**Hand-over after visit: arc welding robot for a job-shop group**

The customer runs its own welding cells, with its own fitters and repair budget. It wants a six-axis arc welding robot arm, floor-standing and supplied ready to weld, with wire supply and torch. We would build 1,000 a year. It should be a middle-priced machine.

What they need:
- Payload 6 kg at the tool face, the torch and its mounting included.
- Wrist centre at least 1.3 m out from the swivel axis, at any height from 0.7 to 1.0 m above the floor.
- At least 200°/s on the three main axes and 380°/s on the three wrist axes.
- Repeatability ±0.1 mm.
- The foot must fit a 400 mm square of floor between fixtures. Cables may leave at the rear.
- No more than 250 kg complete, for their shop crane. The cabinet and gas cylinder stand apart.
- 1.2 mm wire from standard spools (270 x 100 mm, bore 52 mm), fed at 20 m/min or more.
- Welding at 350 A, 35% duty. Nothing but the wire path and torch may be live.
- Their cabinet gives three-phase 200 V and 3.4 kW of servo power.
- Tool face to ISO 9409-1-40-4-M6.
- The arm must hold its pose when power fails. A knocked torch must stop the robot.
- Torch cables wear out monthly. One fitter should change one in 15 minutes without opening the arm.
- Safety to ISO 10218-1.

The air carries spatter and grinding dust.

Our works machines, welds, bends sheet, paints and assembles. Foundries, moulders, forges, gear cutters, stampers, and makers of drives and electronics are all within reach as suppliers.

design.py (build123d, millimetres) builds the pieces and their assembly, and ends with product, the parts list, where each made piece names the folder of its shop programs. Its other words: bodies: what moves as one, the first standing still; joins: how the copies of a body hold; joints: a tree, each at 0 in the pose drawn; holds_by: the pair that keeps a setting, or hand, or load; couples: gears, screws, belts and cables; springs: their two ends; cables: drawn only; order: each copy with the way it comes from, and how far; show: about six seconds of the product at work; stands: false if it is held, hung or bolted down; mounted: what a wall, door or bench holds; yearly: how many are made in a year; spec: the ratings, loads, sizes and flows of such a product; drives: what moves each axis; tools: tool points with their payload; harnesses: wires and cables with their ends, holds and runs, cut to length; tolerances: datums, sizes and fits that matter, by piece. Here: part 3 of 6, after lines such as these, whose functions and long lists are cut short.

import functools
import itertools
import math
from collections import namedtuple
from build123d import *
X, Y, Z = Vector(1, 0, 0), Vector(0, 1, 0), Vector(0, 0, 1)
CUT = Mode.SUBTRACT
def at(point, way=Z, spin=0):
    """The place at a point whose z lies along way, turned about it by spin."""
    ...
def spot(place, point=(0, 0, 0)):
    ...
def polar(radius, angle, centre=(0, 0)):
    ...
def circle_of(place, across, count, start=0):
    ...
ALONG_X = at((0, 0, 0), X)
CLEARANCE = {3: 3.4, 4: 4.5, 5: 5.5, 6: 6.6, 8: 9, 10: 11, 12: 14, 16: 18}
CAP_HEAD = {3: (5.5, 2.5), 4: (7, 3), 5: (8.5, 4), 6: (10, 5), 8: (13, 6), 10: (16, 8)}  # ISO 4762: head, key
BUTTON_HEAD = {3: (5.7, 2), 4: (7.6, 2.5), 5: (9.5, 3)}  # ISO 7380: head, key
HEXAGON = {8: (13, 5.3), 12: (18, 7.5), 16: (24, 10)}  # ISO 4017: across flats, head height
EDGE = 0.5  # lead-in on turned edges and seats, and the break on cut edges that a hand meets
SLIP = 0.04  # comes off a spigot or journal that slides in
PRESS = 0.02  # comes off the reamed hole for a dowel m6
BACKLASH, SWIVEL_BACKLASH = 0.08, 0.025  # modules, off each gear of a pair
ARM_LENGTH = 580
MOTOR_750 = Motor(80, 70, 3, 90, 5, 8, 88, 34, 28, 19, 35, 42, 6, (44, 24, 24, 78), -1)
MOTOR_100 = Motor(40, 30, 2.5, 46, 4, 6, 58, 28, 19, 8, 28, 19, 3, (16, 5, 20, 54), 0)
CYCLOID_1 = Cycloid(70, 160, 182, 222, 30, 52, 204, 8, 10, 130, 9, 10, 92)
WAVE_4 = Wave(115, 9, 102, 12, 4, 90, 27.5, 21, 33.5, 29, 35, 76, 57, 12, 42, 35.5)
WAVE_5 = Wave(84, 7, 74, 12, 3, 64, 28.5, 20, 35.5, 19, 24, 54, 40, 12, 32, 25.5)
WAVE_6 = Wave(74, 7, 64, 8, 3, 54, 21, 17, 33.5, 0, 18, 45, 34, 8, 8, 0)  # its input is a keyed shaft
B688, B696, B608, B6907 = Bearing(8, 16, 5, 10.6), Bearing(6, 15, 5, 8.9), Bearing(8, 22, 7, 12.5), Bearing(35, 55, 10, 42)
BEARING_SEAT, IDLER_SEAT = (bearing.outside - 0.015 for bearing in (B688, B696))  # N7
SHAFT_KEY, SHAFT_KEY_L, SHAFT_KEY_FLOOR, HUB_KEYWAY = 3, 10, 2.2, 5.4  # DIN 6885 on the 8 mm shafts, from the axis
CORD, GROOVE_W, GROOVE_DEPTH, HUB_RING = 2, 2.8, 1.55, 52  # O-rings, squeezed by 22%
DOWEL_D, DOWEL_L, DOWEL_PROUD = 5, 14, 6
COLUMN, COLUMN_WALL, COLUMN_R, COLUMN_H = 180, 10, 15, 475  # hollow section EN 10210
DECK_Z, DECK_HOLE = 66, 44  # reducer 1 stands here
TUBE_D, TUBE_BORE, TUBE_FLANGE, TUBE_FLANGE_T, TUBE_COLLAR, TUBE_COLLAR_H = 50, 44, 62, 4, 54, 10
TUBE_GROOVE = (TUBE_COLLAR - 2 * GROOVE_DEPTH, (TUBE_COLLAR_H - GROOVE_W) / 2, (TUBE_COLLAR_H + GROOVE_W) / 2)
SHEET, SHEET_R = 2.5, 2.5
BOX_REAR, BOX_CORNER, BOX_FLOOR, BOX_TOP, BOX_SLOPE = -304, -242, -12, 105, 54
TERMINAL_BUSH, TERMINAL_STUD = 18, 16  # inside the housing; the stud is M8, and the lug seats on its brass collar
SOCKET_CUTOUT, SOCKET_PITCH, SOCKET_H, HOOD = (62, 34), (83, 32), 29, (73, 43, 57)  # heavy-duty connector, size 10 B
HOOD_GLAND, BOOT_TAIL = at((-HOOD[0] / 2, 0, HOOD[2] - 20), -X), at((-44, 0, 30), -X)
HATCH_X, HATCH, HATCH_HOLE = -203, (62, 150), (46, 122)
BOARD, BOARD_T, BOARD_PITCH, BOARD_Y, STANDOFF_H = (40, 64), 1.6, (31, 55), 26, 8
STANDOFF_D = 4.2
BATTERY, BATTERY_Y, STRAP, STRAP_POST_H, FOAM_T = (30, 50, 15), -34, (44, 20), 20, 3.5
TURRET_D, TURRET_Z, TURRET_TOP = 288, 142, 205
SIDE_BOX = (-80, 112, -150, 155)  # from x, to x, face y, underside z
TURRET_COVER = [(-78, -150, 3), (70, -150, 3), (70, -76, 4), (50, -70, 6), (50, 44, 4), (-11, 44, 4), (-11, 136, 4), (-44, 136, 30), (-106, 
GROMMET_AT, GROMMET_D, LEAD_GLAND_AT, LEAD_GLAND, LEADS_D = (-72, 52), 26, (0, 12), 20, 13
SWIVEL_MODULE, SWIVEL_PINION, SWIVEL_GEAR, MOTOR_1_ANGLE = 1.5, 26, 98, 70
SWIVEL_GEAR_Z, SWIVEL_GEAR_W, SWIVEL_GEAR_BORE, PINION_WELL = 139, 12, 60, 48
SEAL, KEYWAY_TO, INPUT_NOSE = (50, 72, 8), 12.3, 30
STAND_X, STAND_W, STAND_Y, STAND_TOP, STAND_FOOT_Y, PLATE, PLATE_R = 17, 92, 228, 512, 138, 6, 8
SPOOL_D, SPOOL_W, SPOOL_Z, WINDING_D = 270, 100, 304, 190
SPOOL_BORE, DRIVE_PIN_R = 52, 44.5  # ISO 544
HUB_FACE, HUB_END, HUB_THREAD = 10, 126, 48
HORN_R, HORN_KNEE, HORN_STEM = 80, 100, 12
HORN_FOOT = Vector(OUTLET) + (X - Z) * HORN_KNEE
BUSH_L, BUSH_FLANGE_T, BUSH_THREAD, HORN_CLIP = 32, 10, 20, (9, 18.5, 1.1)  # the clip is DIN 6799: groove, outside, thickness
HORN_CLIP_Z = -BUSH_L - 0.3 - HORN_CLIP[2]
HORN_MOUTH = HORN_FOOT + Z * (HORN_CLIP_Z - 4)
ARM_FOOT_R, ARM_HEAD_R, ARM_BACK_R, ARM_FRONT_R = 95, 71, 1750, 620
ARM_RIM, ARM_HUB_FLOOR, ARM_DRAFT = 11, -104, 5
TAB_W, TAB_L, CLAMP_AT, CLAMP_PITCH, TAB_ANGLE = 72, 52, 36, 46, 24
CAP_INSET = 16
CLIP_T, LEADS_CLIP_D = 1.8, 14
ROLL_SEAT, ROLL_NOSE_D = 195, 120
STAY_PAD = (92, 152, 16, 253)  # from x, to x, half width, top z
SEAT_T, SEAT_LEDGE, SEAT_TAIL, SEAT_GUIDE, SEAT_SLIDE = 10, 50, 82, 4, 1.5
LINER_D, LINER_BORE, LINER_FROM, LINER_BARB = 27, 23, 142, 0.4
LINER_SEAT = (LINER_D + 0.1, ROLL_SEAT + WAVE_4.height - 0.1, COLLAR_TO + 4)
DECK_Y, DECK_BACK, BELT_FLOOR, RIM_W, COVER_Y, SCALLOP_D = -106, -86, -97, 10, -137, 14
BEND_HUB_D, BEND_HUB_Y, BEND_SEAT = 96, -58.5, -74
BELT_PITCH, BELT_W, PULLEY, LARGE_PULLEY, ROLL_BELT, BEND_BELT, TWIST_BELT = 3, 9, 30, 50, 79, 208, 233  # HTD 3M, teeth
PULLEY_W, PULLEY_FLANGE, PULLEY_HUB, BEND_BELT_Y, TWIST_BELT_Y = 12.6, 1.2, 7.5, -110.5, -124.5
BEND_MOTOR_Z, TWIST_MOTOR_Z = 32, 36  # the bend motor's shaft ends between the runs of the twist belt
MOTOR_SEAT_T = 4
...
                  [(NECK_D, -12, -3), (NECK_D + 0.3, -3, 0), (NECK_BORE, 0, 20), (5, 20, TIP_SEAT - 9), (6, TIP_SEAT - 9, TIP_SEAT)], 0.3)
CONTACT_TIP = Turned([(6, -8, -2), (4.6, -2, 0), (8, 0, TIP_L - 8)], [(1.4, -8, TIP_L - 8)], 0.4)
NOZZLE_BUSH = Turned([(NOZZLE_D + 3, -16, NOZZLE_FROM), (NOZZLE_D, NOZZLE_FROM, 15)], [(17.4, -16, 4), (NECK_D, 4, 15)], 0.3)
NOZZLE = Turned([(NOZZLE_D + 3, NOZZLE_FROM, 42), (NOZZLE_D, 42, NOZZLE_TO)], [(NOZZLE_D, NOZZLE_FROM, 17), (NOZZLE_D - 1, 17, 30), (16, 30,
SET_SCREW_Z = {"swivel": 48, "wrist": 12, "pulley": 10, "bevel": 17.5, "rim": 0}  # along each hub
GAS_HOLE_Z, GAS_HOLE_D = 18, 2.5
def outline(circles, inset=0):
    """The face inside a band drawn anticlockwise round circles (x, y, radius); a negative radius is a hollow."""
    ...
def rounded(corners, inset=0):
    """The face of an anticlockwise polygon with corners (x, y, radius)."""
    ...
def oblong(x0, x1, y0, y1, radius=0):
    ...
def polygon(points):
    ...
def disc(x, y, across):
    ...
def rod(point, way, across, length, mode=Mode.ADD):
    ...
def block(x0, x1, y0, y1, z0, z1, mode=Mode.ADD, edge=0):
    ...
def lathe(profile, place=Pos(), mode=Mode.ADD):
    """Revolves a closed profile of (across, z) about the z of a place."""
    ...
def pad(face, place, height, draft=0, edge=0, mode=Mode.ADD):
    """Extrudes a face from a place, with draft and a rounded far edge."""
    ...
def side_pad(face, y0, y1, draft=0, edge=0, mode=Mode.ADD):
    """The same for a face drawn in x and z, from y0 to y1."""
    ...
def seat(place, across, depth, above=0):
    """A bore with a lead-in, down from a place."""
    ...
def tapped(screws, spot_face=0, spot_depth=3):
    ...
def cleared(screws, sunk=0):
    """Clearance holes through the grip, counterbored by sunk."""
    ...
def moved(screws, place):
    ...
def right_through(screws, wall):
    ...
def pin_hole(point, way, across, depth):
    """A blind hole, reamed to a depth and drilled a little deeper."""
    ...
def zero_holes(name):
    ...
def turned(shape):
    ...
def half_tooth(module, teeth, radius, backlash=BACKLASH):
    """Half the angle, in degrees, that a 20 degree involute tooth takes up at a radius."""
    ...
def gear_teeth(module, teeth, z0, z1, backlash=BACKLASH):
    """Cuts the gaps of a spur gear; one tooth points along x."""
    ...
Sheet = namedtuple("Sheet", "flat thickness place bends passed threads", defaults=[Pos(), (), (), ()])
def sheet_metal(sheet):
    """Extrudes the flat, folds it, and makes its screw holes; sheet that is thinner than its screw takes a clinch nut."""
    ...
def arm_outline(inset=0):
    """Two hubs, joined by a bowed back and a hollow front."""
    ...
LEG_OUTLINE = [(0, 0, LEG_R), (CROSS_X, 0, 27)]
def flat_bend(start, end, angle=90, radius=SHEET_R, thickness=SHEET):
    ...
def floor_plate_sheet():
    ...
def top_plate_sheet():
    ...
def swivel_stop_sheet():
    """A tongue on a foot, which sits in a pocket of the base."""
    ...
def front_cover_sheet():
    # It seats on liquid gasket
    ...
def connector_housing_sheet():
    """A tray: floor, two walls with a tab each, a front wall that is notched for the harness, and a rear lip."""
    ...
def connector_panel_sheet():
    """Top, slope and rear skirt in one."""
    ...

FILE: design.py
def battery_hatch_sheet():
    flat = oblong(HATCH_X - HATCH[0] / 2, HATCH_X + HATCH[0] / 2, -HATCH[1] / 2, HATCH[1] / 2, 6)
    return Sheet(flat - [disc(p.X, p.Y, STANDOFF_D) for p in BOARD_SCREWS.points + STRAP_SCREWS.points], SHEET, Pos(0, 0, BOX_TOP), passed=[HATCH_SCREWS])


def battery_strap_sheet():
    return Sheet(oblong(-STRAP[0] / 2, STRAP[0] / 2, -STRAP[1] / 2, STRAP[1] / 2, 4), SHEET, STRAP_AT, passed=[STRAP_SCREWS])


def turret_cover_sheet():
    return Sheet(rounded(TURRET_COVER) - [disc(*GROMMET_AT, GROMMET_D), disc(*LEAD_GLAND_AT, LEAD_GLAND + 0.4)], SHEET, Pos(0, 0, TURRET_TOP), passed=[TURRET_COVER_SCREWS])


def clamp_holes(clamp):
    return moved(CLAMP_SCREWS._replace(grip=SHEET), clamp)


def side_panel_sheet():
    tab = [tuple(spot(PANEL_TAB, (x, side * PANEL_TAB_W / 2)))[:2] for x, side in ((-35.5, -1), (CLAMP_AT + 11, -1), (CLAMP_AT + 11, 1), (-8.7, 1))]
    flat = rounded([(SIDE_BOX[0], tab[0][1], 3), *((*p, 4) for p in tab), (SIDE_BOX[0], tab[3][1], 3)])
    return Sheet(flat, SHEET, SIDE_PANEL_AT, [PANEL_BEND], [SIDE_PANEL_SCREWS, moved(TWIN_SCREWS, TURRET_CLAMP)])


def shoulder_cap_sheet():
    return Sheet(disc(0, 0, 2 * (ARM_FOOT_R - CAP_INSET)), SHEET, at((0, ARM_HUB_FLOOR, 0), -Y), passed=[SHOULDER_CAP_SCREWS])


def elbow_cap_sheet():
    return Sheet(disc(0, ARM_LENGTH, 2 * (ARM_HEAD_R - CAP_INSET)), SHEET, at((0, ARM_HUB_FLOOR, 0), -Y), passed=[ELBOW_CAP_SCREWS])


def arm_cover_sheet():
    flat = arm_outline(7) - [tab * oblong(0, 400, -200, 200) for tab in ARM_TABS]
    flat += [tab * rounded([(-8, -TAB_W / 2, 1), (TAB_L, -TAB_W / 2, 6), (TAB_L, TAB_W / 2, 6), (-8, TAB_W / 2, 1)]) for tab in ARM_TABS]
    return Sheet(flat, SHEET, ARM_COVER_AT, ARM_COVER_BENDS, [ARM_COVER_SCREWS, *map(clamp_holes, ARM_CLAMPS)])


def motor_seat_sheet(x, z, extent, held, motor):
    """Two slots in line guide the motor as it slides to tension its belt."""
    flat = oblong(x - 21, x + extent[0], z - extent[1], z + 21.5, 3) - disc(x, z, MOTOR_100.pilot + 0.3)
    flat -= [outline([(p.X - 2, p.Z, CLEARANCE[4] / 2), (p.X + 2, p.Z, CLEARANCE[4] / 2)]) for p in held.points]
    return Sheet(flat, MOTOR_SEAT_T, at((0, BELT_FLOOR, 0), -Y), threads=[motor])

def bend_motor_seat_sheet():
    return motor_seat_sheet(MOTOR_5_X, BEND_MOTOR_Z, (69, 21.5), BEND_SEAT_SCREWS, BEND_MOTOR)


def twist_motor_seat_sheet():
    return motor_seat_sheet(MOTOR_6_X, TWIST_MOTOR_Z, (21, 44), TWIST_SEAT_SCREWS, TWIST_MOTOR)


def wrist_cover_sheet():
    # The gears behind it are packed with grease; cover, cartridge and both wrist reducers seat on liquid gasket
    flat = outline(LEG_OUTLINE, 1.5) - oblong(RING_FROM - 0.6, 2 * CROSS_X, -LEG_R, LEG_R) - disc(*WRIST_PLUG_AT, WRIST_PLUG_D)
    return Sheet(flat, SHEET, at((0, LEG_IN + SHEET, 0), -Y), passed=[WRIST_COVER_SCREWS])


def spool_stand_sheet():
    x0, x1, back = STAND_X - STAND_W / 2, STAND_X + STAND_W / 2, setback(90, PLATE_R, PLATE)
    line = TURRET_TOP + back
    flat = oblong(x0, x1, line + back - (STAND_Y - STAND_FOOT_Y), STAND_TOP, 4) - disc(STAND_X, SPOOL_Z, 16.5)
    return Sheet(flat, PLATE, at((0, STAND_Y, 0), -Y), [flat_bend((x1, line), (x0, line), 90, PLATE_R, PLATE)], [STAND_SCREWS, OUTLET_SCREWS])


def outlet_bracket_sheet():
    """A bar on the stand, with a shelf folded out over the spool."""
    back = setback(90, BRACKET_R, PLATE)
    line = HORN_FOOT.Z - BUSH_FLANGE_T - back
    bush, rear, x0, x1 = line - back + HORN_FOOT.Y - STAND_Y, STAND_X - STAND_W / 2 - 6, HORN_FOOT.X - 22, HORN_FOOT.X + 22
    flat = rounded([(rear, STAND_TOP - 28, 3), (STAND_X + STAND_W / 2, STAND_TOP - 28, 40), (x1, STAND_TOP - 42, 8), (x1, bush + 22, 12), (x0, bush + 22, 12),
                    (x0, line - 14, 4), (STAND_X + STAND_W / 2, STAND_TOP + 10, 40), (rear, STAND_TOP + 10, 3)])
    bend = flat_bend((x0, line), (x1, line), -90, BRACKET_R, PLATE)
    return Sheet(flat - disc(HORN_FOOT.X, bush, BUSH_THREAD + 0.4), PLATE, at((0, STAND_Y + PLATE, 0), -Y), [bend], [moved(OUTLET_SCREWS, Pos(0, PLATE, 0))])


def feeder_bracket_sheet():
    """A web with the feeder's sloping table folded one way and the foot the other."""
    back = setback(90, BRACKET_R, PLATE)
    table = lambda x, out: tuple(spot(ON_ELBOW, (x, 0, FEED_PLATE[1] - INSULATOR_T - back + out)))[::2]
    x0, x1, width = BRACKET_FOOT
    foot, reach = BRACKET_SCREWS.points[0].Z + back, -INSULATOR[2] + 2 - back
    u0, u1 = INSULATOR[0] - 2, INSULATOR[1] + 2
    flat = rounded([(x0, foot + back - width, 4), (x1, foot + back - width, 4), (x1, foot + 12, 4), (*table(62, -24), 6), (*table(u1, -16), 4),
                    (*table(u1, reach), 4), (*table(u0, reach), 4), (*table(u0, -12), 4), (x0, foot + 12, 3)])
    flat -= [disc(*table(p.X, -p.Y - back), LIVE_HOLE_D) for p in FEED_PLATE_SCREWS.points]
    bends = [flat_bend((x1, foot), (x0, foot), -90, BRACKET_R, PLATE), flat_bend(table(u0, 0), table(u1, 0), 90, BRACKET_R, PLATE)]
    return Sheet(flat, PLATE, at((0, 0, 0), -Y), bends, [BRACKET_SCREWS], [moved(INSULATOR_SCREWS, ON_ELBOW)])


def stay_foot_sheet():
    return Sheet(oblong(STAY_PAD[0], STAY_PAD[1], -28, 16, 3), PLATE, Pos(0, 0, STAY_PAD[3]), passed=[STAY_SCREWS])


def torch_plate_sheet():
    flat = outline([(0, 0, 32), (BRACKET_W / 2 - 6, BRACKET_Z + 20, 6), (6 - BRACKET_W / 2, BRACKET_Z + 20, 6)]) - disc(FLANGE_CIRCLE / 2, 0, FLANGE_PIN - PRESS)
    flat -= [disc(0, 0, SPIGOT_SHANK), *(disc(*p, DOWEL_D - PRESS) for p in BRACKET_DOWELS)]
    return Sheet(flat, TORCH_PLATE_T, at((0, 0, 0), X), passed=[TORCH_PLATE_SCREWS], threads=[TORCH_BRACKET_SCREWS])


def torch_bracket_sheet():
    back, half = setback(90, PLATE_R, PLATE), BRACKET_W / 2
    line = HOLDER[3] - back
    flat = oblong(-half, half, BRACKET_Z - 26, line - back + BRACKET_END - TORCH_PLATE_T, 5) - [disc(*p, DOWEL_D + PRESS) for p in BRACKET_DOWELS]
    return Sheet(flat, PLATE, at((TORCH_PLATE_T, 0, 0), X), [flat_bend((-half, line), (half, line), 90, PLATE_R, PLATE)], [TORCH_BRACKET_SCREWS, HOLDER_SCREWS])


def plate_rims(plate):
    return [edge for face in plate.faces().filter_by(Plane.XY) for edge in face.outer_wire().edges()]


def make_floor_plate():
    with BuildPart() as piece:
        sheet_metal(floor_plate_sheet())
        chamfer(plate_rims(piece), EDGE)
    return piece.part


def make_top_plate():
    with BuildPart() as piece:
        sheet_metal(top_plate_sheet())
        chamfer(plate_rims(piece), EDGE)
    return piece.part


def make_swivel_stop():
    with BuildPart() as piece:
        sheet_metal(swivel_stop_sheet())
        cleared(STOP_SCREWS)
    return piece.part


def make_front_cover():
    with BuildPart() as piece:
        sheet_metal(front_cover_sheet())
    return piece.part


def make_connector_housing():
    with BuildPart() as piece:
        sheet_metal(connector_housing_sheet())
    return piece.part


def make_connector_panel():
    with BuildPart() as piece:
        sheet_metal(connector_panel_sheet())
    return piece.part


def make_battery_hatch():
    with BuildPart() as piece:
        sheet_metal(battery_hatch_sheet())
    return piece.part


def make_battery_strap():
    with BuildPart() as piece:
        sheet_metal(battery_strap_sheet())
    return piece.part


def make_turret_cover():
    with BuildPart() as piece:
        sheet_metal(turret_cover_sheet())
    return piece.part


def make_side_panel():
    with BuildPart() as piece:
        sheet_metal(side_panel_sheet())
    return piece.part


def make_shoulder_cap():
    with BuildPart() as piece:
        sheet_metal(shoulder_cap_sheet())
    return piece.part


def make_elbow_cap():
    with BuildPart() as piece:
        sheet_metal(elbow_cap_sheet())
    return piece.part


def make_arm_cover():
    with BuildPart() as piece:
        sheet_metal(arm_cover_sheet())
    return piece.part


def make_bend_motor_seat():
    with BuildPart() as piece:
        sheet_metal(bend_motor_seat_sheet())
    return piece.part


def make_twist_motor_seat():
    with BuildPart() as piece:
        sheet_metal(twist_motor_seat_sheet())
    return piece.part


def make_wrist_cover():
    with BuildPart() as piece:
        sheet_metal(wrist_cover_sheet())
    return piece.part


def make_spool_stand():
    with BuildPart() as piece:
        sheet_metal(spool_stand_sheet())
    return piece.part


def make_outlet_bracket():
    with BuildPart() as piece:
        sheet_metal(outlet_bracket_sheet())
    return piece.part


def make_feeder_bracket():
    with BuildPart() as piece:
        sheet_metal(feeder_bracket_sheet())
    return piece.part


def make_insulator():
    with BuildPart() as piece:
        pad(oblong(*INSULATOR, 3), Pos(0, 0, FEED_PLATE[1] - INSULATOR_T), INSULATOR_T)
        cleared(INSULATOR_SCREWS)
        cleared(FEED_PLATE_SCREWS)
    return piece.part


def make_stay_foot():
    with BuildPart() as piece:
        sheet_metal(stay_foot_sheet())
    return piece.part


def make_torch_plate():
    with BuildPart() as piece:
        sheet_metal(torch_plate_sheet())
    return piece.part


def make_torch_bracket():
    with BuildPart() as piece:
        sheet_metal(torch_bracket_sheet())
        for p in HOLDER_DOWELS:
            rod(p, -Z, DOWEL_D + PRESS, PLATE, CUT)
    return piece.part


# ======== Sawn, milled and bent pieces
def make_column():
    with BuildPart() as column:
        with BuildSketch():
            RectangleRounded(COLUMN, COLUMN, COLUMN_R)
            RectangleRounded(COLUMN - 2 * COLUMN_WALL, COLUMN - 2 * COLUMN_WALL, COLUMN_R - COLUMN_WALL, mode=CUT)
        extrude(amount=COLUMN_H)
    return column.part


def make_battery_board():
    with BuildPart() as board:
        with BuildSketch():
            Rectangle(*BOARD)
            with GridLocations(*BOARD_PITCH, 2, 2):
                Circle(1.6, mode=CUT)
        extrude(amount=BOARD_T)
    return board.part


def roll_seat_outline():
    _, y, z = MOTOR_4_AT
    top = SEAT_LEDGE + ROLL_SEAT_SCREWS.grip
    return rounded([(SEAT_LEDGE, SEAT_TAIL, 1), (top, SEAT_TAIL, 1), (top, z - 22, 5.5), (y + 22, z - 22, 0.4), (y + 22, z + 22, 3), (y - 22, z + 22, 3), (y - 22, z - 22, 3), (SEAT_LEDGE, z - 22, 5.5)])


def roll_seat_slots():
    """The seat slides along its ledge to tension the belt."""
    return [outline([(p.X, p.Z + z, CLEARANCE[4] / 2) for z in (-SEAT_SLIDE, SEAT_SLIDE)]) for p in ROLL_SEAT_SCREWS.points]


def make_roll_motor_seat():
    with BuildPart() as plate:
        pad(roll_seat_outline(), at((MOTOR_4_AT[0], 0, 0), X), SEAT_T)
        seat(MOTOR_4, MOTOR_100.pilot, SEAT_T)
        tapped(ROLL_MOTOR)
        for slot in roll_seat_slots():
            side_pad(slot, SEAT_LEDGE + ROLL_SEAT_SCREWS.grip, SEAT_LEDGE, mode=CUT)
    return plate.part


def make_cartridge():
    """Carries the wrist's cross shaft; z runs outward from the wrist's middle plane."""
    with BuildPart() as cartridge:
        turned(CARTRIDGE_BLANK)
        pad(oblong(-CARTRIDGE / 2, CARTRIDGE / 2, -CARTRIDGE / 2, CARTRIDGE / 2, 4), Pos(), -CARTRIDGE_OUT, mode=Mode.INTERSECT)
        cleared(moved(CARTRIDGE_SCREWS, CROSS_AXIS.inverse()))
    return cartridge.part


def make_feed_plate():
    half, z0, z1, y, thickness = FEED_PLATE
    with BuildPart() as plate:
        side_pad(oblong(-half, half, z0, z1, 6), y + thickness, y)
        rod((0, y, FEED_SHAFT_Z), Y, FEED_PILOT, thickness, CUT)
        for screws in (FEED_PLATE_SCREWS, MIDDLE_GUIDE_SCREWS, MOTOR_INSULATOR_SCREWS):
            tapped(screws)
        for screws in (GUIDE_SCREWS, ROLL_AXLES, ARM_PIVOTS):
            tapped(right_through(screws, thickness))
    return plate.part


def make_motor_insulator():
    with BuildPart() as piece:
        side_pad(oblong(*MOTOR_INSULATOR), FEED_MOTOR_Y, FEED_BACK)
        rod((0, FEED_BACK, FEED_SHAFT_Z), -Y, FEED_PILOT - 0.1, INSULATOR_SPIGOT)
        rod(spot(FEED_MOTOR), -Y, FEED_PILOT, 5.5, CUT)
        rod(spot(FEED_MOTOR), -Y, INSULATOR_BORE, 20, CUT)
        for screws in (FEED_MOTOR_SCREWS, VALVE_SCREWS, MOTOR_INSULATOR_SCREWS):
            cleared(screws, MOTOR_INSULATOR_T - SUNK_GRIP)
    return piece.part


def wire_way(x0, x1):
    """A bore with a coned mouth at x0."""
    lathe([(0, 0), (GUIDE_MOUTH, 0), (GUIDE_BORE, (GUIDE_MOUTH - GUIDE_BORE) / 2 / math.tan(math.radians(30))), (GUIDE_BORE, x1 - x0), (0, x1 - x0)], at((x0, WIRE_Y, 0), X), CUT)


def middle_guide_outline():
    return rounded(MIDDLE_GUIDE + [(-x, z, r) for x, z, r in MIDDLE_GUIDE[::-1]])


def make_middle_guide():
    with BuildPart() as guide:
        side_pad(middle_guide_outline(), FEED_PLATE[3], FEED_PLATE[3] - MIDDLE_GUIDE_T)
        wire_way(-MIDDLE_GUIDE[0][0], MIDDLE_GUIDE[0][0])
        cleared(MIDDLE_GUIDE_SCREWS)
    return guide.part


def swing_slot(x0, x1):
    return outline([(x, WIRE_Y, SWING_SLOT / 2) for x in (x0, x1)])


def guide_block(z0):
    x0, x1, _, z1, thickness = GUIDE
    side_pad(oblong(x0, x1, z0, z1, 2), FEED_PLATE[3], FEED_PLATE[3] - thickness)
    wire_way(x0, x1)
    cleared(GUIDE_SCREWS)
    pad(swing_slot(x0 - 1, x1 + 1), Pos(0, 0, SWING_FLOOR), z1, mode=CUT)
    rod((KNOB_X, FEED_PLATE[3], SWING_Z), -Y, SWING_PIN - PRESS, thickness, CUT)


def make_wire_guide():
    with BuildPart() as guide:
        guide_block(GUIDE[2])
        tapped(GUIDE_THREAD)
    return guide.part


def make_power_block():
    """Leads the wire out, and takes the welding current from the cable's lug to the torch cable's pin."""
    with BuildPart() as guide:
        guide_block(POWER_BLOCK_Z)
        tapped(WELD_BOLT)
        tapped(POWER_PIN_SCREW)
        pin_hole(GUIDE_THREAD.points[0], -X, POWER_PIN, POWER_PIN_L + 0.5)
    return guide.part


def make_pressure_arm():
    with BuildPart() as arm:
        side_pad(rounded(PRESSURE_ARM), WIRE_Y + ARM_W / 2, WIRE_Y - ARM_W / 2)
        pad(oblong(*ROLLER_POCKET), Pos(), ROLLER_POCKET_Z, mode=CUT)
        rod((ROLL_X, FEED_PLATE[3], ROLLER_Z), -Y, B608.bore - PRESS, 30, CUT)
        rod((PIVOT[0], FEED_PLATE[3], PIVOT[1]), -Y, PIVOT_D, 30, CUT)
        pad(swing_slot(KNOB_X, GUIDE[1]), Pos(), 40, mode=CUT)
    return arm.part


def make_torch_holder():
    x0, x1, width, z0, z1 = HOLDER
    with BuildPart() as holder:
        pad(oblong(-width / 2, width / 2, z0, z1, 3), at((x0, 0, 0), X), x1 - x0)
        seat(at((x1, 0, TORCH_Z), X), SENSOR_D, x1 - x0)
        block(x0, x1, -SLIT / 2, SLIT / 2, TORCH_Z, z1, CUT)
        tapped(HOLDER_SCREWS)
        tapped(PINCH_SCREWS)
        cleared(PINCH_SCREWS, 10)
        for p, way in zip([*HOLDER_DOWELS, SENSOR_DOWEL], (Z, Z, -X)):
            pin_hole(p, way, DOWEL_D - PRESS, DOWEL_L - DOWEL_PROUD)
    return holder.part


def stay_path():
    along = [spot(ON_ELBOW, (x, WIRE_Y, -(SLEEVE_D + STAY_D) / 2)) for x in (BAND_X - 44, BAND_X + 18)]
    return [Vector(x, STAY_Y, STAY_PAD[3] + PLATE + STAY_D / 2) for x in (STAY_PAD[0] + 4, STAY_PAD[1] + 2)] + along


def bent_rod(points, radius, across, bore=0):
    with BuildPart() as bar:
        with BuildLine() as path:
            FilletPolyline(*points, radius=radius)
        with BuildSketch(Plane(points[0], z_dir=points[1] - points[0])):
            Circle(across / 2)
            if bore:
                Circle(bore / 2, mode=CUT)
        sweep(path=path.wire())
    return bar.part


def make_cable_stay():
    return bent_rod(stay_path(), STAY_R, STAY_D)


def make_pressure_spring():
    with BuildPart() as spring:
        rod((0, 0, 0), Z, SPRING_D, SPRING_L)
        rod((0, 0, 0), Z, SPRING_D - 2 * SPRING_WIRE, SPRING_L, CUT)
    return spring.part


def neck_path():
    return [Vector(NECK_FROM, 0, TORCH_Z), Vector(NECK_KNEE, 0, TORCH_Z), spot(NECK_TIP)]


def make_torch_neck():
    return bent_rod(neck_path(), NECK_R, NECK_D, NECK_BORE)


def make_neck_sleeve():
    return bent_rod([Vector(NECK_SOCKET_TO, 0, TORCH_Z), neck_path()[1], spot(NECK_TIP, Z * DIFFUSER.outside[0][1])], NECK_R, NECK_D + 2, NECK_D)


# ======== Turned pieces and gears
def set_screw_hole(z, size, way=Y):
    rod((0, 0, z), way, size, 25, CUT)


def keyed_bore(set_screw_z):
    """Bore 8 with its keyway along x; the set screw stands square to it, and only keeps the hub in its place."""
    rod((0, 0, -20), Z, 8, 60, CUT)
    block(0, HUB_KEYWAY, -SHAFT_KEY / 2, SHAFT_KEY / 2, -20, 40, CUT)
    set_screw_hole(set_screw_z, 4)


def shaft_key(middle, mode=Mode.ADD):
    ends = [(0, middle + side * (SHAFT_KEY_L - SHAFT_KEY) / 2, SHAFT_KEY / 2) for side in (-1, 1)]
    pad(outline(ends), at((SHAFT_KEY_FLOOR, 0, 0), X), SHAFT_KEY, mode=mode)


def make_swivel_gear():
    with BuildPart() as gear:
        turned(SWIVEL_GEAR_BLANK)
        cleared(SWIVEL_GEAR_SCREWS, 6)
        gear_teeth(SWIVEL_MODULE, SWIVEL_GEAR, 0, SWIVEL_GEAR_W, SWIVEL_BACKLASH)
    return gear.part


def make_swivel_pinion():
    with BuildPart() as pinion:
        turned(SWIVEL_PINION_BLANK)
        block(0, KEYWAY_TO, -MOTOR_750.key / 2, MOTOR_750.key / 2, 0, 70, CUT)  # DIN 6885 keyway
        set_screw_hole(SET_SCREW_Z["swivel"], 5, X)
        gear_teeth(SWIVEL_MODULE, SWIVEL_PINION, 0, PINION_W, SWIVEL_BACKLASH)
    return pinion.part


def make_wrist_gear():
    with BuildPart() as gear:
        turned(WRIST_GEAR_BLANK)
        keyed_bore(SET_SCREW_Z["wrist"])
        gear_teeth(1, WRIST_GEAR, 0, GEAR_W)
    return gear.part


def make_idler():
    with BuildPart() as gear:
        turned(IDLER_BLANK)
        gear_teeth(1, IDLER, *IDLER_BLANK.outside[0][1:])
    return gear.part


def make_cross_shaft():
    with BuildPart() as shaft:
        turned(CROSS_SHAFT)
        tapped(CROSS_END_SCREW)
        shaft_key(CROSS_SHAFT_KEY, CUT)
        gear_teeth(1, CROSS_GEAR, -TRAIN_Y - GEAR_W, -TRAIN_Y)
    return shaft.part


def make_feed_roll():
    groove, root, mouth = FEED_PLATE[3] - WIRE_Y, ROLL_D - 2 * VEE_DEPTH, VEE_ROOT + 4 * math.tan(math.radians(VEE_ANGLE / 2))
    with BuildPart() as roll:
        turned(FEED_ROLL_BLANK)
        lathe([(d, groove + width / 2) for d, width in ((root, -VEE_ROOT), (root + 4, -mouth), (root + 4, mouth), (root, VEE_ROOT))], mode=CUT)
        gear_teeth(1, ROLL_TEETH, *FEED_ROLL_BLANK.outside[0][1:])
    return roll.part


def make_feed_pinion():
    with BuildPart() as pinion:
        turned(FEED_PINION_BLANK)
        pad(hexagon_face(PINION_HEX, PINION_HEX_R), Pos(), FEED_PIN_Z, mode=CUT)
        gear_teeth(1, FEED_PINION, *FEED_PINION_BLANK.outside[0][1:])
    return pinion.part


def make_pinion_hub():
    (_, z0, z1), (head, _, _) = PINION_HUB.outside
    with BuildPart() as hub:
        turned(PINION_HUB)
        pad(disc(0, 0, head) - hexagon_face(PINION_HEX - PINION_GLUE), Pos(0, 0, z0), z1 - z0, mode=CUT)
        rod((0, -head / 2, FEED_PIN_Z), Y, FEED_PIN, head, CUT)
    return hub.part


def make_collar():
    with BuildPart() as collar:
        turned(COLLAR)
        cleared(ROLL_HUB, 6)
        tapped(moved(FOREARM_SCREWS, ALONG_X.inverse()))
        pin_hole(spot(ALONG_X.inverse(), FOREARM_DOWEL), -Z, DOWEL_D - PRESS, DOWEL_L - DOWEL_PROUD)
        zero_holes("Collar")
    return collar.part


def make_tool_flange():
    with BuildPart() as flange:
        turned(TOOL_FLANGE)
        cleared(FLANGE_SCREWS, 6)
        tapped(moved(TORCH_PLATE_SCREWS, Pos(0, 0, FLANGE_FACE) * ALONG_X.inverse()))
        pin_hole((FLANGE_CIRCLE / 2, 0, FLANGE_FACE), -Z, FLANGE_PIN, FLANGE_PIN_DEPTH)
        zero_holes("Tool flange")
    return flange.part


def make_torch_spigot():
    with BuildPart() as piece:
        turned(TORCH_SPIGOT)
    return piece.part


def make_outlet_bush():
    with BuildPart() as piece:
        turned(OUTLET_BUSH)
    return piece.part


def spanner_flats(across, z0, z1):
    for y in (across / 2, -across / 2 - 4):
        block(-10, 10, y, y + 4, z0, z1, CUT)


def make_diffuser():
    with BuildPart() as diffuser:
        turned(DIFFUSER)
        spanner_flats(*DIFFUSER_FLATS)
        for way in (X, Y):
            rod(Z * GAS_HOLE_Z - way * 10, way, GAS_HOLE_D, 20, CUT)
    return diffuser.part


def make_cable_tube():
    with BuildPart() as piece:
        turned(CABLE_TUBE)
        add(ring(TUBE_FLANGE, *TUBE_GROOVE), mode=CUT)
    return piece.part


def make_liner():
    with BuildPart() as piece:
        turned(LINER)
        add(ring(2 * LINER_D, *LINER_SEAT), mode=CUT)  # leaves a barb behind the collar
    return piece.part


def make_bend_shaft():
    with BuildPart() as piece:
        turned(BEND_SHAFT)
        for middle in BEND_SHAFT_KEYS:
            shaft_key(middle, CUT)
    return piece.part


def key_outline():
    return outline([(0, KEY_FROM + KEY_W / 2, KEY_W / 2), (0, KEY_TO - KEY_W / 2, KEY_W / 2)])


def make_torch_body():
    with BuildPart() as piece:
        turned(TORCH_BODY)
        pin_hole((NECK_PIN_R, 0, BODY_TO), -Z, NECK_PIN - PRESS, 5)
        pad(key_outline(), at((KEY_FLOOR, 0, 0), X), KEY_W, mode=CUT)
    return piece.part

def make_contact_tip():
    with BuildPart() as piece:
        turned(CONTACT_TIP)
        spanner_flats(*TIP_FLATS)
    return piece.part


def make_neck_plug():
    with BuildPart() as piece:
        turned(NECK_PLUG)
        add(ring(NECK_D, *NECK_GROOVE), mode=CUT)
        pin_hole((NECK_PIN_R, 0, BODY_TO), Z, NECK_PIN + PRESS, 3.3)
    return piece.part


def make_swing_bolt():
    with BuildPart() as piece:
        turned(SWING_BOLT)
        rod((0, -5, 0), Y, SWING_PIN + 0.1, 10, CUT)
    return piece.part


def make_spring_cup():
    with BuildPart() as piece:
        turned(SPRING_CUP)
    return piece.part


def make_nozzle():
    with BuildPart() as piece:
        turned(NOZZLE)
    return piece.part


# ======== Bought units, to their catalogue sizes
def ring(outside, bore, z0, z1):
    with BuildPart() as piece:
        lathe([(bore, z0), (outside, z0), (outside, z1), (bore, z1)])
    return piece.part


def revolved(profile):
    with BuildPart() as piece:
        lathe(profile)
    return piece.part


def hexagon_face(across_flats, radius=0):
    corners = [polar(across_flats / math.sqrt(3), 60 * k) for k in range(6)]
    return rounded([(*c, radius) for c in corners]) if radius else polygon(corners)


def hexagon(across_flats, z0, z1, mode=Mode.ADD):
    pad(hexagon_face(across_flats), Pos(0, 0, z0), z1 - z0, mode=mode)


@functools.cache
def make_screw(kind, size, length):
    with BuildPart() as screw:
        shank = [(0, -length), (0.78 * size, -length), (size, 0.11 * size - length), (size, 0)]
        if kind == "ISO4017":
            lathe(shank + [(0, 0)])
            hexagon(HEXAGON[size][0], 0, HEXAGON[size][1])
        elif kind == "ISO4026":
            lathe(shank + [(0, 0)])
            hexagon(size / 2, -2, 0, CUT)
        else:
            (head, key), top = (CAP_HEAD[size], size) if kind == "ISO4762" else (BUTTON_HEAD[size], 0.55 * size)
            crown = [(head, 0.9 * top), (0.9 * head, top)] if kind == "ISO4762" else [(head, 0.15 * top), (0.85 * head, 0.6 * top), (0.5 * head, top)]
            lathe(shank + [(head, 0), *crown, (0, top)])
            hexagon(key, 0.4 * top, top, CUT)
    return screw.part


def make_nut(size, across_flats, height):
    with BuildPart() as nut:
        hexagon(across_flats, 0, height)
        rod((0, 0, 0), Z, size, height, CUT)
    return nut.part


def make_shoulder_screw(shoulder, length, screws, head):
    """ISO 7379."""
    top = length + 0.7 * shoulder
    with BuildPart() as screw:
        lathe([(0, -screws.length), (screws.size, -screws.length), (screws.size, 0), (shoulder - SLIP, 0), (shoulder - SLIP, length), (head, length), (head, top), (0, top)])
        hexagon(shoulder / 2, top - 3, top, CUT)
    return screw.part


def make_torch_key():
    with BuildPart() as key:
        pad(key_outline(), at((KEY_FLOOR, 0, 0), X), KEY_W)
    return key.part


def make_shaft_key():
    with BuildPart() as key:
        shaft_key(0)
    return key.part


def make_nozzle_bush():
    with BuildPart() as piece:
        turned(NOZZLE_BUSH)
    return piece.part


def make_collision_sensor():
    """The fixed half; its springs, seats and switch stay undrawn."""
    half, face, dowel = SENSOR_FLANGE / 2, HOLDER[1] + SENSOR_FLANGE_T, Vector(SENSOR_DOWEL.Y, SENSOR_DOWEL.Z - TORCH_Z)
    slot = outline([(end.X, end.Y, (DOWEL_D + PRESS) / 2) for end in (dowel + dowel.normalized() * side * SENSOR_SLOT_PLAY for side in (-1, 1))])
    with BuildPart() as housing:
        rod((0, 0, 42), Z, SENSOR_D, face - 42)
        pad(oblong(-half, half, -half, half, 8), Pos(0, 0, HOLDER[1]), SENSOR_FLANGE_T)
        pad(slot, Pos(0, 0, HOLDER[1]), SENSOR_FLANGE_T, mode=CUT)
        lathe([(0, 42), (33.6, 42), (25, SENSOR_PIVOT), (33.6, face), (0, face)], mode=CUT)
        add(Pos(0, 0, SENSOR_PIVOT) * Solid.make_sphere(17.05), mode=CUT)
    return housing.part


def make_sensor_sleeve():
    """The half that carries the torch, and tips aside with it in a collision."""
    with BuildPart() as sleeve:
        lathe([(0, 12), (28, 12), (28, 38), (24, 38), (24, 112), (38, 112), (32, SENSOR_TO), (0, SENSOR_TO)])
        add(Pos(0, 0, SENSOR_PIVOT) * Solid.make_sphere(17))
        rod((0, 0, 0), Z, BODY_D, SENSOR_TO, CUT)
        block(0, KEY_FLOOR + KEY_W + 0.3, -KEY_W / 2, KEY_W / 2, KEY_FROM - 2, SENSOR_TO, CUT)
    return sleeve.part


def make_inner_ring(bearing):
    return ring(bearing.ring, bearing.bore, 0, bearing.width)


def make_outer_ring(bearing):
    land, width = bearing.outside - bearing.ring + bearing.bore, bearing.width
    return revolved([(bearing.ring + 0.2, 0.3), (land, 0.3), (land, 0), (bearing.outside, 0), (bearing.outside, width), (land, width), (land, width - 0.3), (bearing.ring + 0.2, width - 0.3)])


def make_pinion_bearing():
    """Both rings; the balls are drawn as one band on the inner ring."""
    row = Pos(0, 0, B6907.width / 2)
    mean, land = (B6907.bore + B6907.outside) / 2, B6907.outside - B6907.ring + B6907.bore
    return make_inner_ring(B6907) + row * make_o_ring(mean, 5.5), ring(B6907.outside, land, 0, B6907.width) - row * make_o_ring(mean, 5.6)


def make_o_ring(mean, cord=CORD):
    with BuildPart() as seal:
        Torus(mean / 2, cord / 2)
    return seal.part


def make_shaft_seal():
    """DIN 3760 A, open toward the grease below."""
    lip, outside, width = SEAL[0] - 0.6, SEAL[1] + 0.25, SEAL[2]
    return revolved([(outside, 0), (outside, width), (lip + 3, width), (lip, 2), (lip + 5, 1), (lip + 6, width - 2), (outside - 4, width - 2), (outside - 4, 0)])


def motor_section(motor, inset=0):
    """The square frame, with its corners cut back for the flange screws."""
    half, cut = motor.frame / 2 - inset, motor.circle / math.sqrt(8) - CAP_HEAD[motor.screw][0] / 2 - 1
    quarter = [(half, cut), (cut + 2, cut), (cut, cut + 2), (cut, half)]
    return polygon([spot(Rot(0, 0, 90 * k), p) for k in range(4) for p in quarter])


def motor_sockets(motor):
    """Power and encoder socket on the terminal box, and the way that their plugs come out."""
    width, height, z0, z1 = motor.box
    x, y = (motor.hand * width / 2, (motor.frame + height) / 2) if motor.hand else (0, motor.frame / 2 + height)
    return [Vector(x, y, z0 + (z1 - z0) * share) for share in (0.25, 0.75)], X * motor.hand if motor.hand else Y


def make_motor_frame(motor):
    """The flange seats on z = 0; the shaft points down."""
    half, (width, height, z0, z1) = motor.frame / 2, motor.box
    with BuildPart() as frame:
        pad(oblong(-half, half, -half, half, motor.screw), Pos(), motor.flange)
        pad(motor_section(motor), Pos(), motor.stator)
        rod((0, 0, 0), -Z, motor.pilot - SLIP, motor.pilot_h)
        block(-width / 2, width / 2, half - 2, half + height, z0, z1, edge=1.5)
        rod((0, 0, motor.flange + 8), Z, 0.88 * motor.frame, motor.stator, CUT)
        rod((0, 0, -motor.pilot_h), Z, motor.shaft + 0.1, motor.stator, CUT)
        cleared(motor_screws("", Pos(), motor, 0))
    return frame.part


def make_motor_stator(motor):
    z0, z1, core, coil = motor.flange + 10, motor.stator - 2, 0.88 * motor.frame, motor.frame / 7
    return revolved([(motor.rotor + 4, z0), (core - 4, z0), (core - 4, z0 + coil), (core, z0 + coil), (core, z1 - coil), (core - 4, z1 - coil), (core - 4, z1),
                     (motor.rotor + 4, z1), (motor.rotor + 4, z1 - coil), (motor.rotor + 1, z1 - coil), (motor.rotor + 1, z0 + coil), (motor.rotor + 4, z0 + coil)])


def make_motor_rotor(motor):
    """Shaft with its key, magnet pack and brake disc."""
    z0, z1, disc_z, end = motor.flange + 10 + motor.frame / 7, motor.stator - 2 - motor.frame / 7, motor.stator + 6, motor.stator + motor.brake + 6
    with BuildPart() as rotor:
        turned(Turned([(motor.shaft, -motor.shaft_l, z0), (motor.rotor, z0, z1), (motor.shaft, z1, disc_z), (0.6 * motor.frame, disc_z, disc_z + 3), (motor.shaft, disc_z + 3, end)], (), 0.3))
        block(0, motor.shaft / 2 + min(2.5, 0.4 * motor.key), -motor.key / 2, motor.key / 2, 3 - motor.shaft_l, -10)
        if motor is not MOTOR_100:
            rod((0, 0, -motor.shaft_l), Z, 5, 14, CUT)
    return rotor.part


def make_motor_brake(motor):
    with BuildPart() as brake:
        pad(motor_section(motor, 0.6), Pos(0, 0, motor.stator), motor.brake)
        rod((0, 0, motor.stator), Z, motor.shaft + 0.1, motor.brake, CUT)
        rod((0, 0, motor.stator + 5.8), Z, 0.6 * motor.frame + 2, 3.4, CUT)
    return brake.part


def make_motor_encoder(motor):
    half, z = motor.frame / 2 - motor.frame / 40, motor.stator + motor.brake
    with BuildPart() as cap:
        pad(disc(0, 0, 2 * half), Pos(0, 0, z), motor.cap, 2, motor.cap / 4)
        for p in circle_of(Pos(0, 0, z + motor.cap), 1.25 * half, 4, 45):  # sunk heads of the cap's screws
            rod(p, -Z, half / 5, 3, CUT)
            rod(p - Z * 0.5, -Z, half / 7, 2.5)
        rod((0, 0, z), Z, motor.shaft + 2, 8, CUT)
    return cap.part


def make_cycloid_case(unit):
    """The output face lies on z = 0 and the motor's side looks up; pins, discs and bearings stay undrawn."""
    with BuildPart() as case:
        turned(Turned([(unit.body - SLIP, 6, unit.flange_from), (unit.flange, unit.flange_from, unit.flange_to), (unit.body - SLIP, unit.flange_to, unit.length)],
                      [(unit.output + 0.06, 6, 16), (unit.output + 8.2, 16, unit.length - 10), (unit.output + 0.06, unit.length - 10, unit.length)]))
        add(ring(unit.body + 1, unit.body - 2 * GROOVE_DEPTH, unit.flange_to + 6, unit.flange_to + 6 + GROOVE_W), mode=CUT)
        cleared(case_screws("", Pos(), unit, 0))
    return case.part


def make_cycloid_output(unit):
    bore = [(unit.bore, 0, unit.length)] if unit is not CYCLOID_1 else [(TUBE_COLLAR, 0, TUBE_COLLAR_H), (unit.bore, TUBE_COLLAR_H, 40), (unit.bore + 12, 40, 52), (unit.bore, 52, unit.length)]
    with BuildPart() as carrier:
        turned(Turned([(unit.output - SLIP, 0, 16.05), (unit.output + 8, 16.05, unit.length - 10.05), (unit.output - SLIP, unit.length - 10.05, unit.length)], bore))
        for p in circle_of(Pos(), unit.out_circle, unit.out_count):
            rod(p, Z, unit.out_screw, 2 * unit.out_screw, CUT)
        if unit is CYCLOID_1:
            rod(DRAIN_AT - Z * DECK_Z, Z, DRAIN_D, unit.length, CUT)  # the grease's way past the discs
    return carrier.part


def make_centre_gear():
    """The hollow input of reducer 1."""
    top, sleeve = SWIVEL_GEAR_Z - DECK_Z, CYCLOID_1.bore - 0.1
    with BuildPart() as gear:
        turned(Turned([(sleeve, 12, 40.1), (sleeve + 10, 40.1, 51.9), (sleeve, 51.9, top), (SWIVEL_GEAR_BORE - SLIP, top, top + 6)], [(TUBE_D + 3, 12, top + 6)]))
        for p in SWIVEL_GEAR_SCREWS.points:
            rod(p + Z * top, -Z, 5, 10, CUT)
    return gear.part


def make_input_gear(motor, unit):
    """Comes with its reducer, bored and keyed for the motor; in the motor's frame."""
    tip = -motor.shaft_l - INPUT_NOSE
    with BuildPart() as gear:
        turned(Turned([(unit.bore - 14, tip, -motor.shaft_l - 5), (unit.bore - 2, -motor.shaft_l - 5, -8)], [(CLEARANCE[5], tip, -motor.shaft_l), (motor.shaft, -motor.shaft_l, -8)], 0.3))
        block(0, motor.shaft / 2 + 2.8, -motor.key / 2, motor.key / 2, -motor.shaft_l, 0, CUT)
        gear_teeth((unit.bore - 14) / 16, 14, tip, tip + 14)
    return gear.part


def make_wave_housing(unit):
    """The flange seats on z = 0; the output looks up."""
    with BuildPart() as case:
        turned(Turned([(unit.body - SLIP, -unit.depth, 0), (unit.flange, 0, unit.flange_t), (unit.body, unit.flange_t, unit.height - 4)],
                      [(unit.shaft + 0.1, -unit.depth, -16), (unit.body - 14, -16, -6), (unit.shaft + 0.1, -6, 2), (unit.output + 4.2, 2, 8), (unit.output + 0.06, 8, unit.height - 4)]))
        cleared(wave_screws("", Pos(), unit, 0))
    return case.part


def make_wave_output(unit):
    """Flexspline hub and inner ring of the crossed roller bearing."""
    with BuildPart() as output:
        turned(Turned([(unit.output + 4, 2.05, 7.95), (unit.output - SLIP, 7.95, unit.height)], [(unit.shaft + 0.1, 2.05, unit.height)]))
        for p in output_screws("", Pos(), unit, 0, 0).points:
            rod(p, -Z, unit.screw, 2.2 * unit.screw, CUT)
    return output.part


def make_wave_generator(unit):
    with BuildPart() as shaft:
        turned(Turned([(unit.hub - SLIP, -unit.tail, -unit.depth - 0.2), (unit.shaft, -unit.depth - 0.2, -15.9), (unit.body - 15, -15.9, -6.1), (unit.shaft, -6.1, unit.height - 1)], [(unit.bore, -unit.tail, unit.height - 1)], 0.3))
        for p in input_screws("", unit, 0, 0).points:
            rod(p, Z, 3, 5.4, CUT)
    return shaft.part


def make_twist_generator():
    unit, shoulder = WAVE_6, CROSS_X + MITRE_BACK + SHIM_T - TWIST_SEAT
    with BuildPart() as shaft:
        turned(Turned([(unit.hub, -unit.tail, shoulder), (unit.shaft, shoulder, -15.9), (unit.body - 15, -15.9, -6.1), (unit.shaft, -6.1, unit.height - 1)], (), 0.3))
        shaft_key(CROSS_X + CROSS_SHAFT_KEY - TWIST_SEAT, CUT)
    return shaft.part


def pitch_radius(teeth):
    return teeth * BELT_PITCH / (2 * math.pi)


def pulley_rim(teeth, flanges):
    """HTD 3M teeth, centred on z = 0, with a groove along x. A driven pulley has only the upper flange, so that the belt slides on."""
    tip, half, face = 2 * pitch_radius(teeth) - 0.76, PULLEY_W / 2, PULLEY_W / 2 - PULLEY_FLANGE
    rod((0, 0, -face), Z, tip, 2 * face)
    for z in (face, -half)[:flanges]:
        rod((0, 0, z), Z, tip + 4, PULLEY_FLANGE)
    groove = Solid.extrude(polygon([(tip / 2 + x, y, -face) for x, y in ((0.2, 1.15), (-1.3, 0.6), (-1.3, -0.6), (0.2, -1.15))]), Z * 2 * face)
    add([Rot(0, 0, 360 * k / teeth) * groove for k in range(teeth)], mode=CUT)


def make_pulley():
    with BuildPart() as pulley:
        pulley_rim(PULLEY, 2)
        rod((0, 0, 0), Z, 20, PULLEY_W / 2 + PULLEY_HUB)
        keyed_bore(SET_SCREW_Z["pulley"])
    return pulley.part


def make_plain_pulley(flanges):
    """It has no hub: the set screw lies between the teeth."""
    with BuildPart() as pulley:
        pulley_rim(PULLEY, flanges)
        keyed_bore(SET_SCREW_Z["rim"])
    return pulley.part


def make_roll_pulley():
    """Bored to order for the hollow input of reducer 4; in the reducer's frame."""
    with BuildPart() as rim:
        pulley_rim(LARGE_PULLEY, 1)
    with BuildPart() as pulley:
        add(Pos(0, 0, ROLL_BELT_X - ROLL_SEAT) * rim.part)
        add(ring(50, WAVE_4.hub, -WAVE_4.tail, 3 - WAVE_4.tail))
        rod((0, 0, 0), -Z, WAVE_4.bore, 60, CUT)
        cleared(ROLL_PULLEY_SCREWS)
    return pulley.part


def make_bend_pulley():
    """Bored to order for the input of reducer 5 and the bend shaft's bearing; in the reducer's frame."""
    with BuildPart() as rim:
        pulley_rim(LARGE_PULLEY, 1)
    with BuildPart() as pulley:
        add(Pos(0, 0, BEND_BELT_Y - BEND_SEAT) * rim.part)
        face, inner = -WAVE_5.tail, -WAVE_5.tail - B688.width
        lathe([(0, 0), (WAVE_5.hub, 0), (WAVE_5.hub, face), (BEARING_SEAT, face), (BEARING_SEAT, inner), (13, inner), (13, -60), (0, -60)], mode=CUT)
        cleared(BEND_PULLEY_SCREWS, 6)
    return pulley.part


def belt_phases(teeth, small, large):
    """The slant of the runs, and the angle of a tooth on each pulley."""
    span, r1, r2 = belt_span(teeth, small, large), pitch_radius(small), pitch_radius(large)
    slant = math.asin((r1 - r2) / span)
    return slant, 90 - math.degrees(slant), 90 - math.degrees(slant + (-span * math.cos(slant)) % BELT_PITCH / r2)


def make_belt(teeth, small, large):
    """Round a pulley at the origin and one along x."""
    span, r1, r2, slant = belt_span(teeth, small, large), pitch_radius(small), pitch_radius(large), belt_phases(teeth, small, large)[0]
    run, wrap = span * math.cos(slant), r2 * (math.pi - 2 * slant)

    def point(s, out):
        if s < 0 or s > 2 * run + wrap:
            return Vector(polar(r1 + out, 90 - math.degrees(slant + (s - teeth * BELT_PITCH * (s > 0)) / r1)))
        if run < s < run + wrap:
            return Vector(polar(r2 + out, 90 - math.degrees(slant + (s - run) / r2), (span, 0)))
        along, side = (s, 1) if s <= run else (2 * run + wrap - s, -1)
        return Vector((r1 + out) * math.sin(slant) + along * math.cos(slant), side * ((r1 + out) * math.cos(slant) - along * math.sin(slant)))

    inside = Wire.make_polygon([point(k * BELT_PITCH + s, out) for k in range(teeth) for s, out in ((-0.95, -0.38), (-0.45, -1.5), (0.45, -1.5), (0.95, -0.38))])
    with BuildPart() as belt:
        extrude(Face(outline([(0, 0, r1 + 0.8), (span, 0, r2 + 0.8)]).outer_wire(), [inside]).moved(Pos(0, 0, -BELT_W / 2)), BELT_W, dir=Z)
    return belt.part


def bevel_teeth(teeth, mate):
    """Straight bevel teeth of module 1 on their root cone; the apex is the origin and the back looks up."""
    cone, angle = math.hypot(teeth, mate) / 2, math.atan2(teeth, mate)
    toe, virtual = 1 - BEVEL_FACE / cone, teeth / math.cos(angle)
    on_back = lambda h: (teeth / 2 + h * math.cos(angle), mate / 2 - h * math.sin(angle))
    flank = [(*on_back(h), 0.86 * half_tooth(1, virtual, virtual / 2 + h) / math.cos(angle)) for h in (-1.6, -0.5, 0.3, 0.95)]
    heel = [Vector(*polar(r, -a), z) for r, z, a in flank] + [Vector(*polar(r, a), z) for r, z, a in flank[::-1]]
    normal = Vector(teeth, 0, mate).normalized()
    tooth = Solid.make_loft([Wire.make_polygon([p * (scale * cone / p.dot(normal)) for p in heel]) for scale in (0.99, toe + 0.01)], True)
    (r, z), (r_back, z_back) = on_back(-1.25), on_back(-2.5)
    lathe([(0, z * toe), (2 * r * toe, z * toe), (2 * r, z), (2 * r_back, z_back), (0, z_back)])
    add([Rot(0, 0, 360 * k / teeth) * tooth for k in range(teeth)])


def make_mitre_gear():
    with BuildPart() as gear:
        bevel_teeth(MITRE, MITRE)
        rod((0, 0, MITRE / 2), Z, 20, MITRE_BACK - MITRE / 2)
        keyed_bore(SET_SCREW_Z["bevel"])
    return gear.part


def make_socket():
    """Bulkhead housing with its insert; the flange seats on z = 0."""
    with BuildPart() as socket:
        pad(oblong(-46.5, 46.5, -21.5, 21.5, 4), Pos(), 4)
        pad(oblong(-36.5, 36.5, -20, 20, 4), Pos(), SOCKET_H)
        block(-29, 29, -15.5, 15.5, -10, 0)
        for side in (-1, 1):
            block(39 * side - 3, 39 * side + 3, -11, 11, 14, SOCKET_H, edge=1)  # a locking lever at each end
        cleared(SOCKET_SCREWS._replace(points=square_of(Pos(), *SOCKET_PITCH), out=Z))
    return socket.part


def make_hood():
    length, width, height = HOOD
    with BuildPart() as hood:
        for y in (-width / 2, width / 2):
            side_pad(rounded([(-length / 2, 0, 3), (length / 2, 0, 3), (length / 2, height - 26, 6), (8, height, 6), (-length / 2, height, 4)]), 0, y, 0, 2)
        lathe([(0, 0), (30, 0), (30, 12), (26, 12), (26, 24), (20, 30), (0, 30)], HOOD_GLAND)
    return hood.part


def make_welding_terminal():
    tip = -TERMINAL_BUSH - TERMINAL_STUD
    return revolved([(0, tip), (8, tip), (8, -TERMINAL_BUSH), (20, -TERMINAL_BUSH), (20, 0), (28, 0), (28, 10), (8, 10), (8, 26), (0, 26)])


def make_terminal_boot():
    with BuildPart() as boot:
        for y in (-17, 17):
            side_pad(rounded([(-20, 0, 4), (30, 0, 4), (2, 46, 9), (-46, 42, 7), (-46, 18, 7), (-20, 16, 4)]), 0, y, 0, 3)
        lathe([(0, 0), (24, 0), (18, 34), (0, 34)], BOOT_TAIL)
        rod((0, 0, 0), Z, 30, 10, CUT)
        rod((0, 0, 0), Z, 8, 28, CUT)
    return boot.part


def make_loom_clamp(saddles, screws, nuts):
    """Lined saddles (y, across) for looms along x; the feet lie on z = 0."""
    reach = screws.points[1].Y + 7
    with BuildPart() as clamp:
        for y, across in saddles:
            half = across / 2 + 1.5
            pad(rounded([(y - half, 0, 1), (y + half, 0, 1), (y + half, across + 2, half - 0.5), (y - half, across + 2, half - 0.5)]), at((-8, 0, 0), X), 16)
        block(-8, 8, -reach, reach, 0, 1.5)
        for p in screws.points:
            if nuts:
                rod(p, Z, 10, 6)
            rod(p, Z, 5 if nuts else CLEARANCE[5], 6, CUT)
        for y, across in saddles:
            rod((-8, y, across / 2 + 0.5), X, across, 16, CUT)
    return clamp.part


def make_p_clip(across):
    """Rubber-lined; its screw stands at the origin and the loom runs along x."""
    centre = clip_centre(across)
    with BuildPart() as clip:
        rod(centre - X * 6, X, 2 * centre.Z - 0.2, 12)
        pad(oblong(-6, 6, centre.Y - 2, 6, 2), Pos(), CLIP_T)
        rod(centre - X * 6, X, across, 12, CUT)
        rod((0, 0, 0), Z, 5.3, CLIP_T, CUT)
    return clip.part


def clip_centre(across):
    return Vector(0, -across / 2 - 7.5, across / 2 + 2.4)


def make_grommet(hole, grip, bore=0):
    """With a lip on each side of the wall; blind if it has no bore."""
    inside = [(bore, -grip - 2)] if bore else [(hole - 6, -grip - 2), (hole - 6, 0), (0, 0)]
    return revolved([(bore, 2.5), (hole + 2, 2.5), (hole + 4, 0), (hole, 0), (hole, -grip), (hole + 3, -grip), (hole, -grip - 2), *inside])


def make_chafing_bush():
    """Lines a mouth of the hollow swivel axis, where the looms twist; its flange seats on z = 0."""
    bore, outside = TUBE_BORE - 4, TUBE_BORE + 0.1
    return revolved([(bore, -12), (outside - 1, -12), (outside, -11), (outside, 0), (bore + 12, 0), (bore + 12, 2), (bore + 4, 2), (bore + 1.2, 1.4), (bore, 0)])


def make_lead_gland():
    with BuildPart() as gland:
        lathe([(LEADS_D, -9), (LEAD_GLAND, -9), (LEAD_GLAND, 0), (22, 0), (22, 14), (16, 19), (LEADS_D, 19)])
        hexagon(24, 0, 4)
        rod((0, 0, -9), Z, LEADS_D + 3, 19, CUT)
    return gland.part


def make_spool():
    rim, side = SPOOL_D, SPOOL_W
    with BuildPart() as spool:
        lathe([(SPOOL_BORE, 0), (rim, 0), (rim, 6), (WINDING_D, 6), (WINDING_D, side - 6), (rim, side - 6), (rim, side), (SPOOL_BORE, side)])
        for z in (0, side - 2):
            add(ring(rim - 36, 110, z, z + 2), mode=CUT)
            add([Rot(0, 0, 15 * k) * Solid.make_box(rim / 2 - 71, 2, 2, Plane((54, -1, z))) for k in range(24)])  # ribs
        rod((DRIVE_PIN_R, 0, 0), Z, 11, 14, CUT)
    return spool.part


def make_spool_hub():
    outer = HUB_FACE + SPOOL_W - 1
    with BuildPart() as hub:
        lathe([(24.1, 4), (124, 4), (124, HUB_FACE), (SPOOL_BORE - 0.6, HUB_FACE), (SPOOL_BORE - 0.6, outer), (HUB_THREAD, outer), (HUB_THREAD, HUB_END), (24.1, HUB_END)])
        rod((DRIVE_PIN_R, 0, HUB_FACE), Z, 10, 12)
    return hub.part


def make_conduit_horn():
    """A lined quarter bend between a swivel stem and a union nut; it turns the wire from the spool into the conduit."""
    foot, stem, tip = at((0, -HORN_KNEE, HORN_KNEE), Y), HORN_STEM - 0.1, HORN_MOUTH.Z - HORN_FOOT.Z
    with BuildPart() as horn:
        add(bent_rod([Z * 17, Z * HORN_KNEE, spot(foot)], HORN_R, 11, GUIDE_BORE))
        hexagon(16, 0, 19)
        rod((0, 0, 0), Z, 10, COUPLING_STUD + 1, CUT)
        rod((0, 0, 0), Z, GUIDE_BORE, 19, CUT)
        lathe([(GUIDE_BORE, 4), (18, 4), (18, 0), (stem, 0), (stem, tip), (GUIDE_MOUTH, tip), (GUIDE_BORE, tip + 3)], foot)
        add(foot * ring(HORN_STEM, HORN_CLIP[0], HORN_CLIP_Z, HORN_CLIP_Z + HORN_CLIP[2] + 0.05), mode=CUT)
    return horn.part


def make_horn_clip():
    groove, outside, thickness = HORN_CLIP
    with BuildPart() as clip:
        add(ring(outside, groove, 0, thickness))
        block(0, outside, -0.42 * groove, 0.42 * groove, 0, thickness, CUT)
    return clip.part
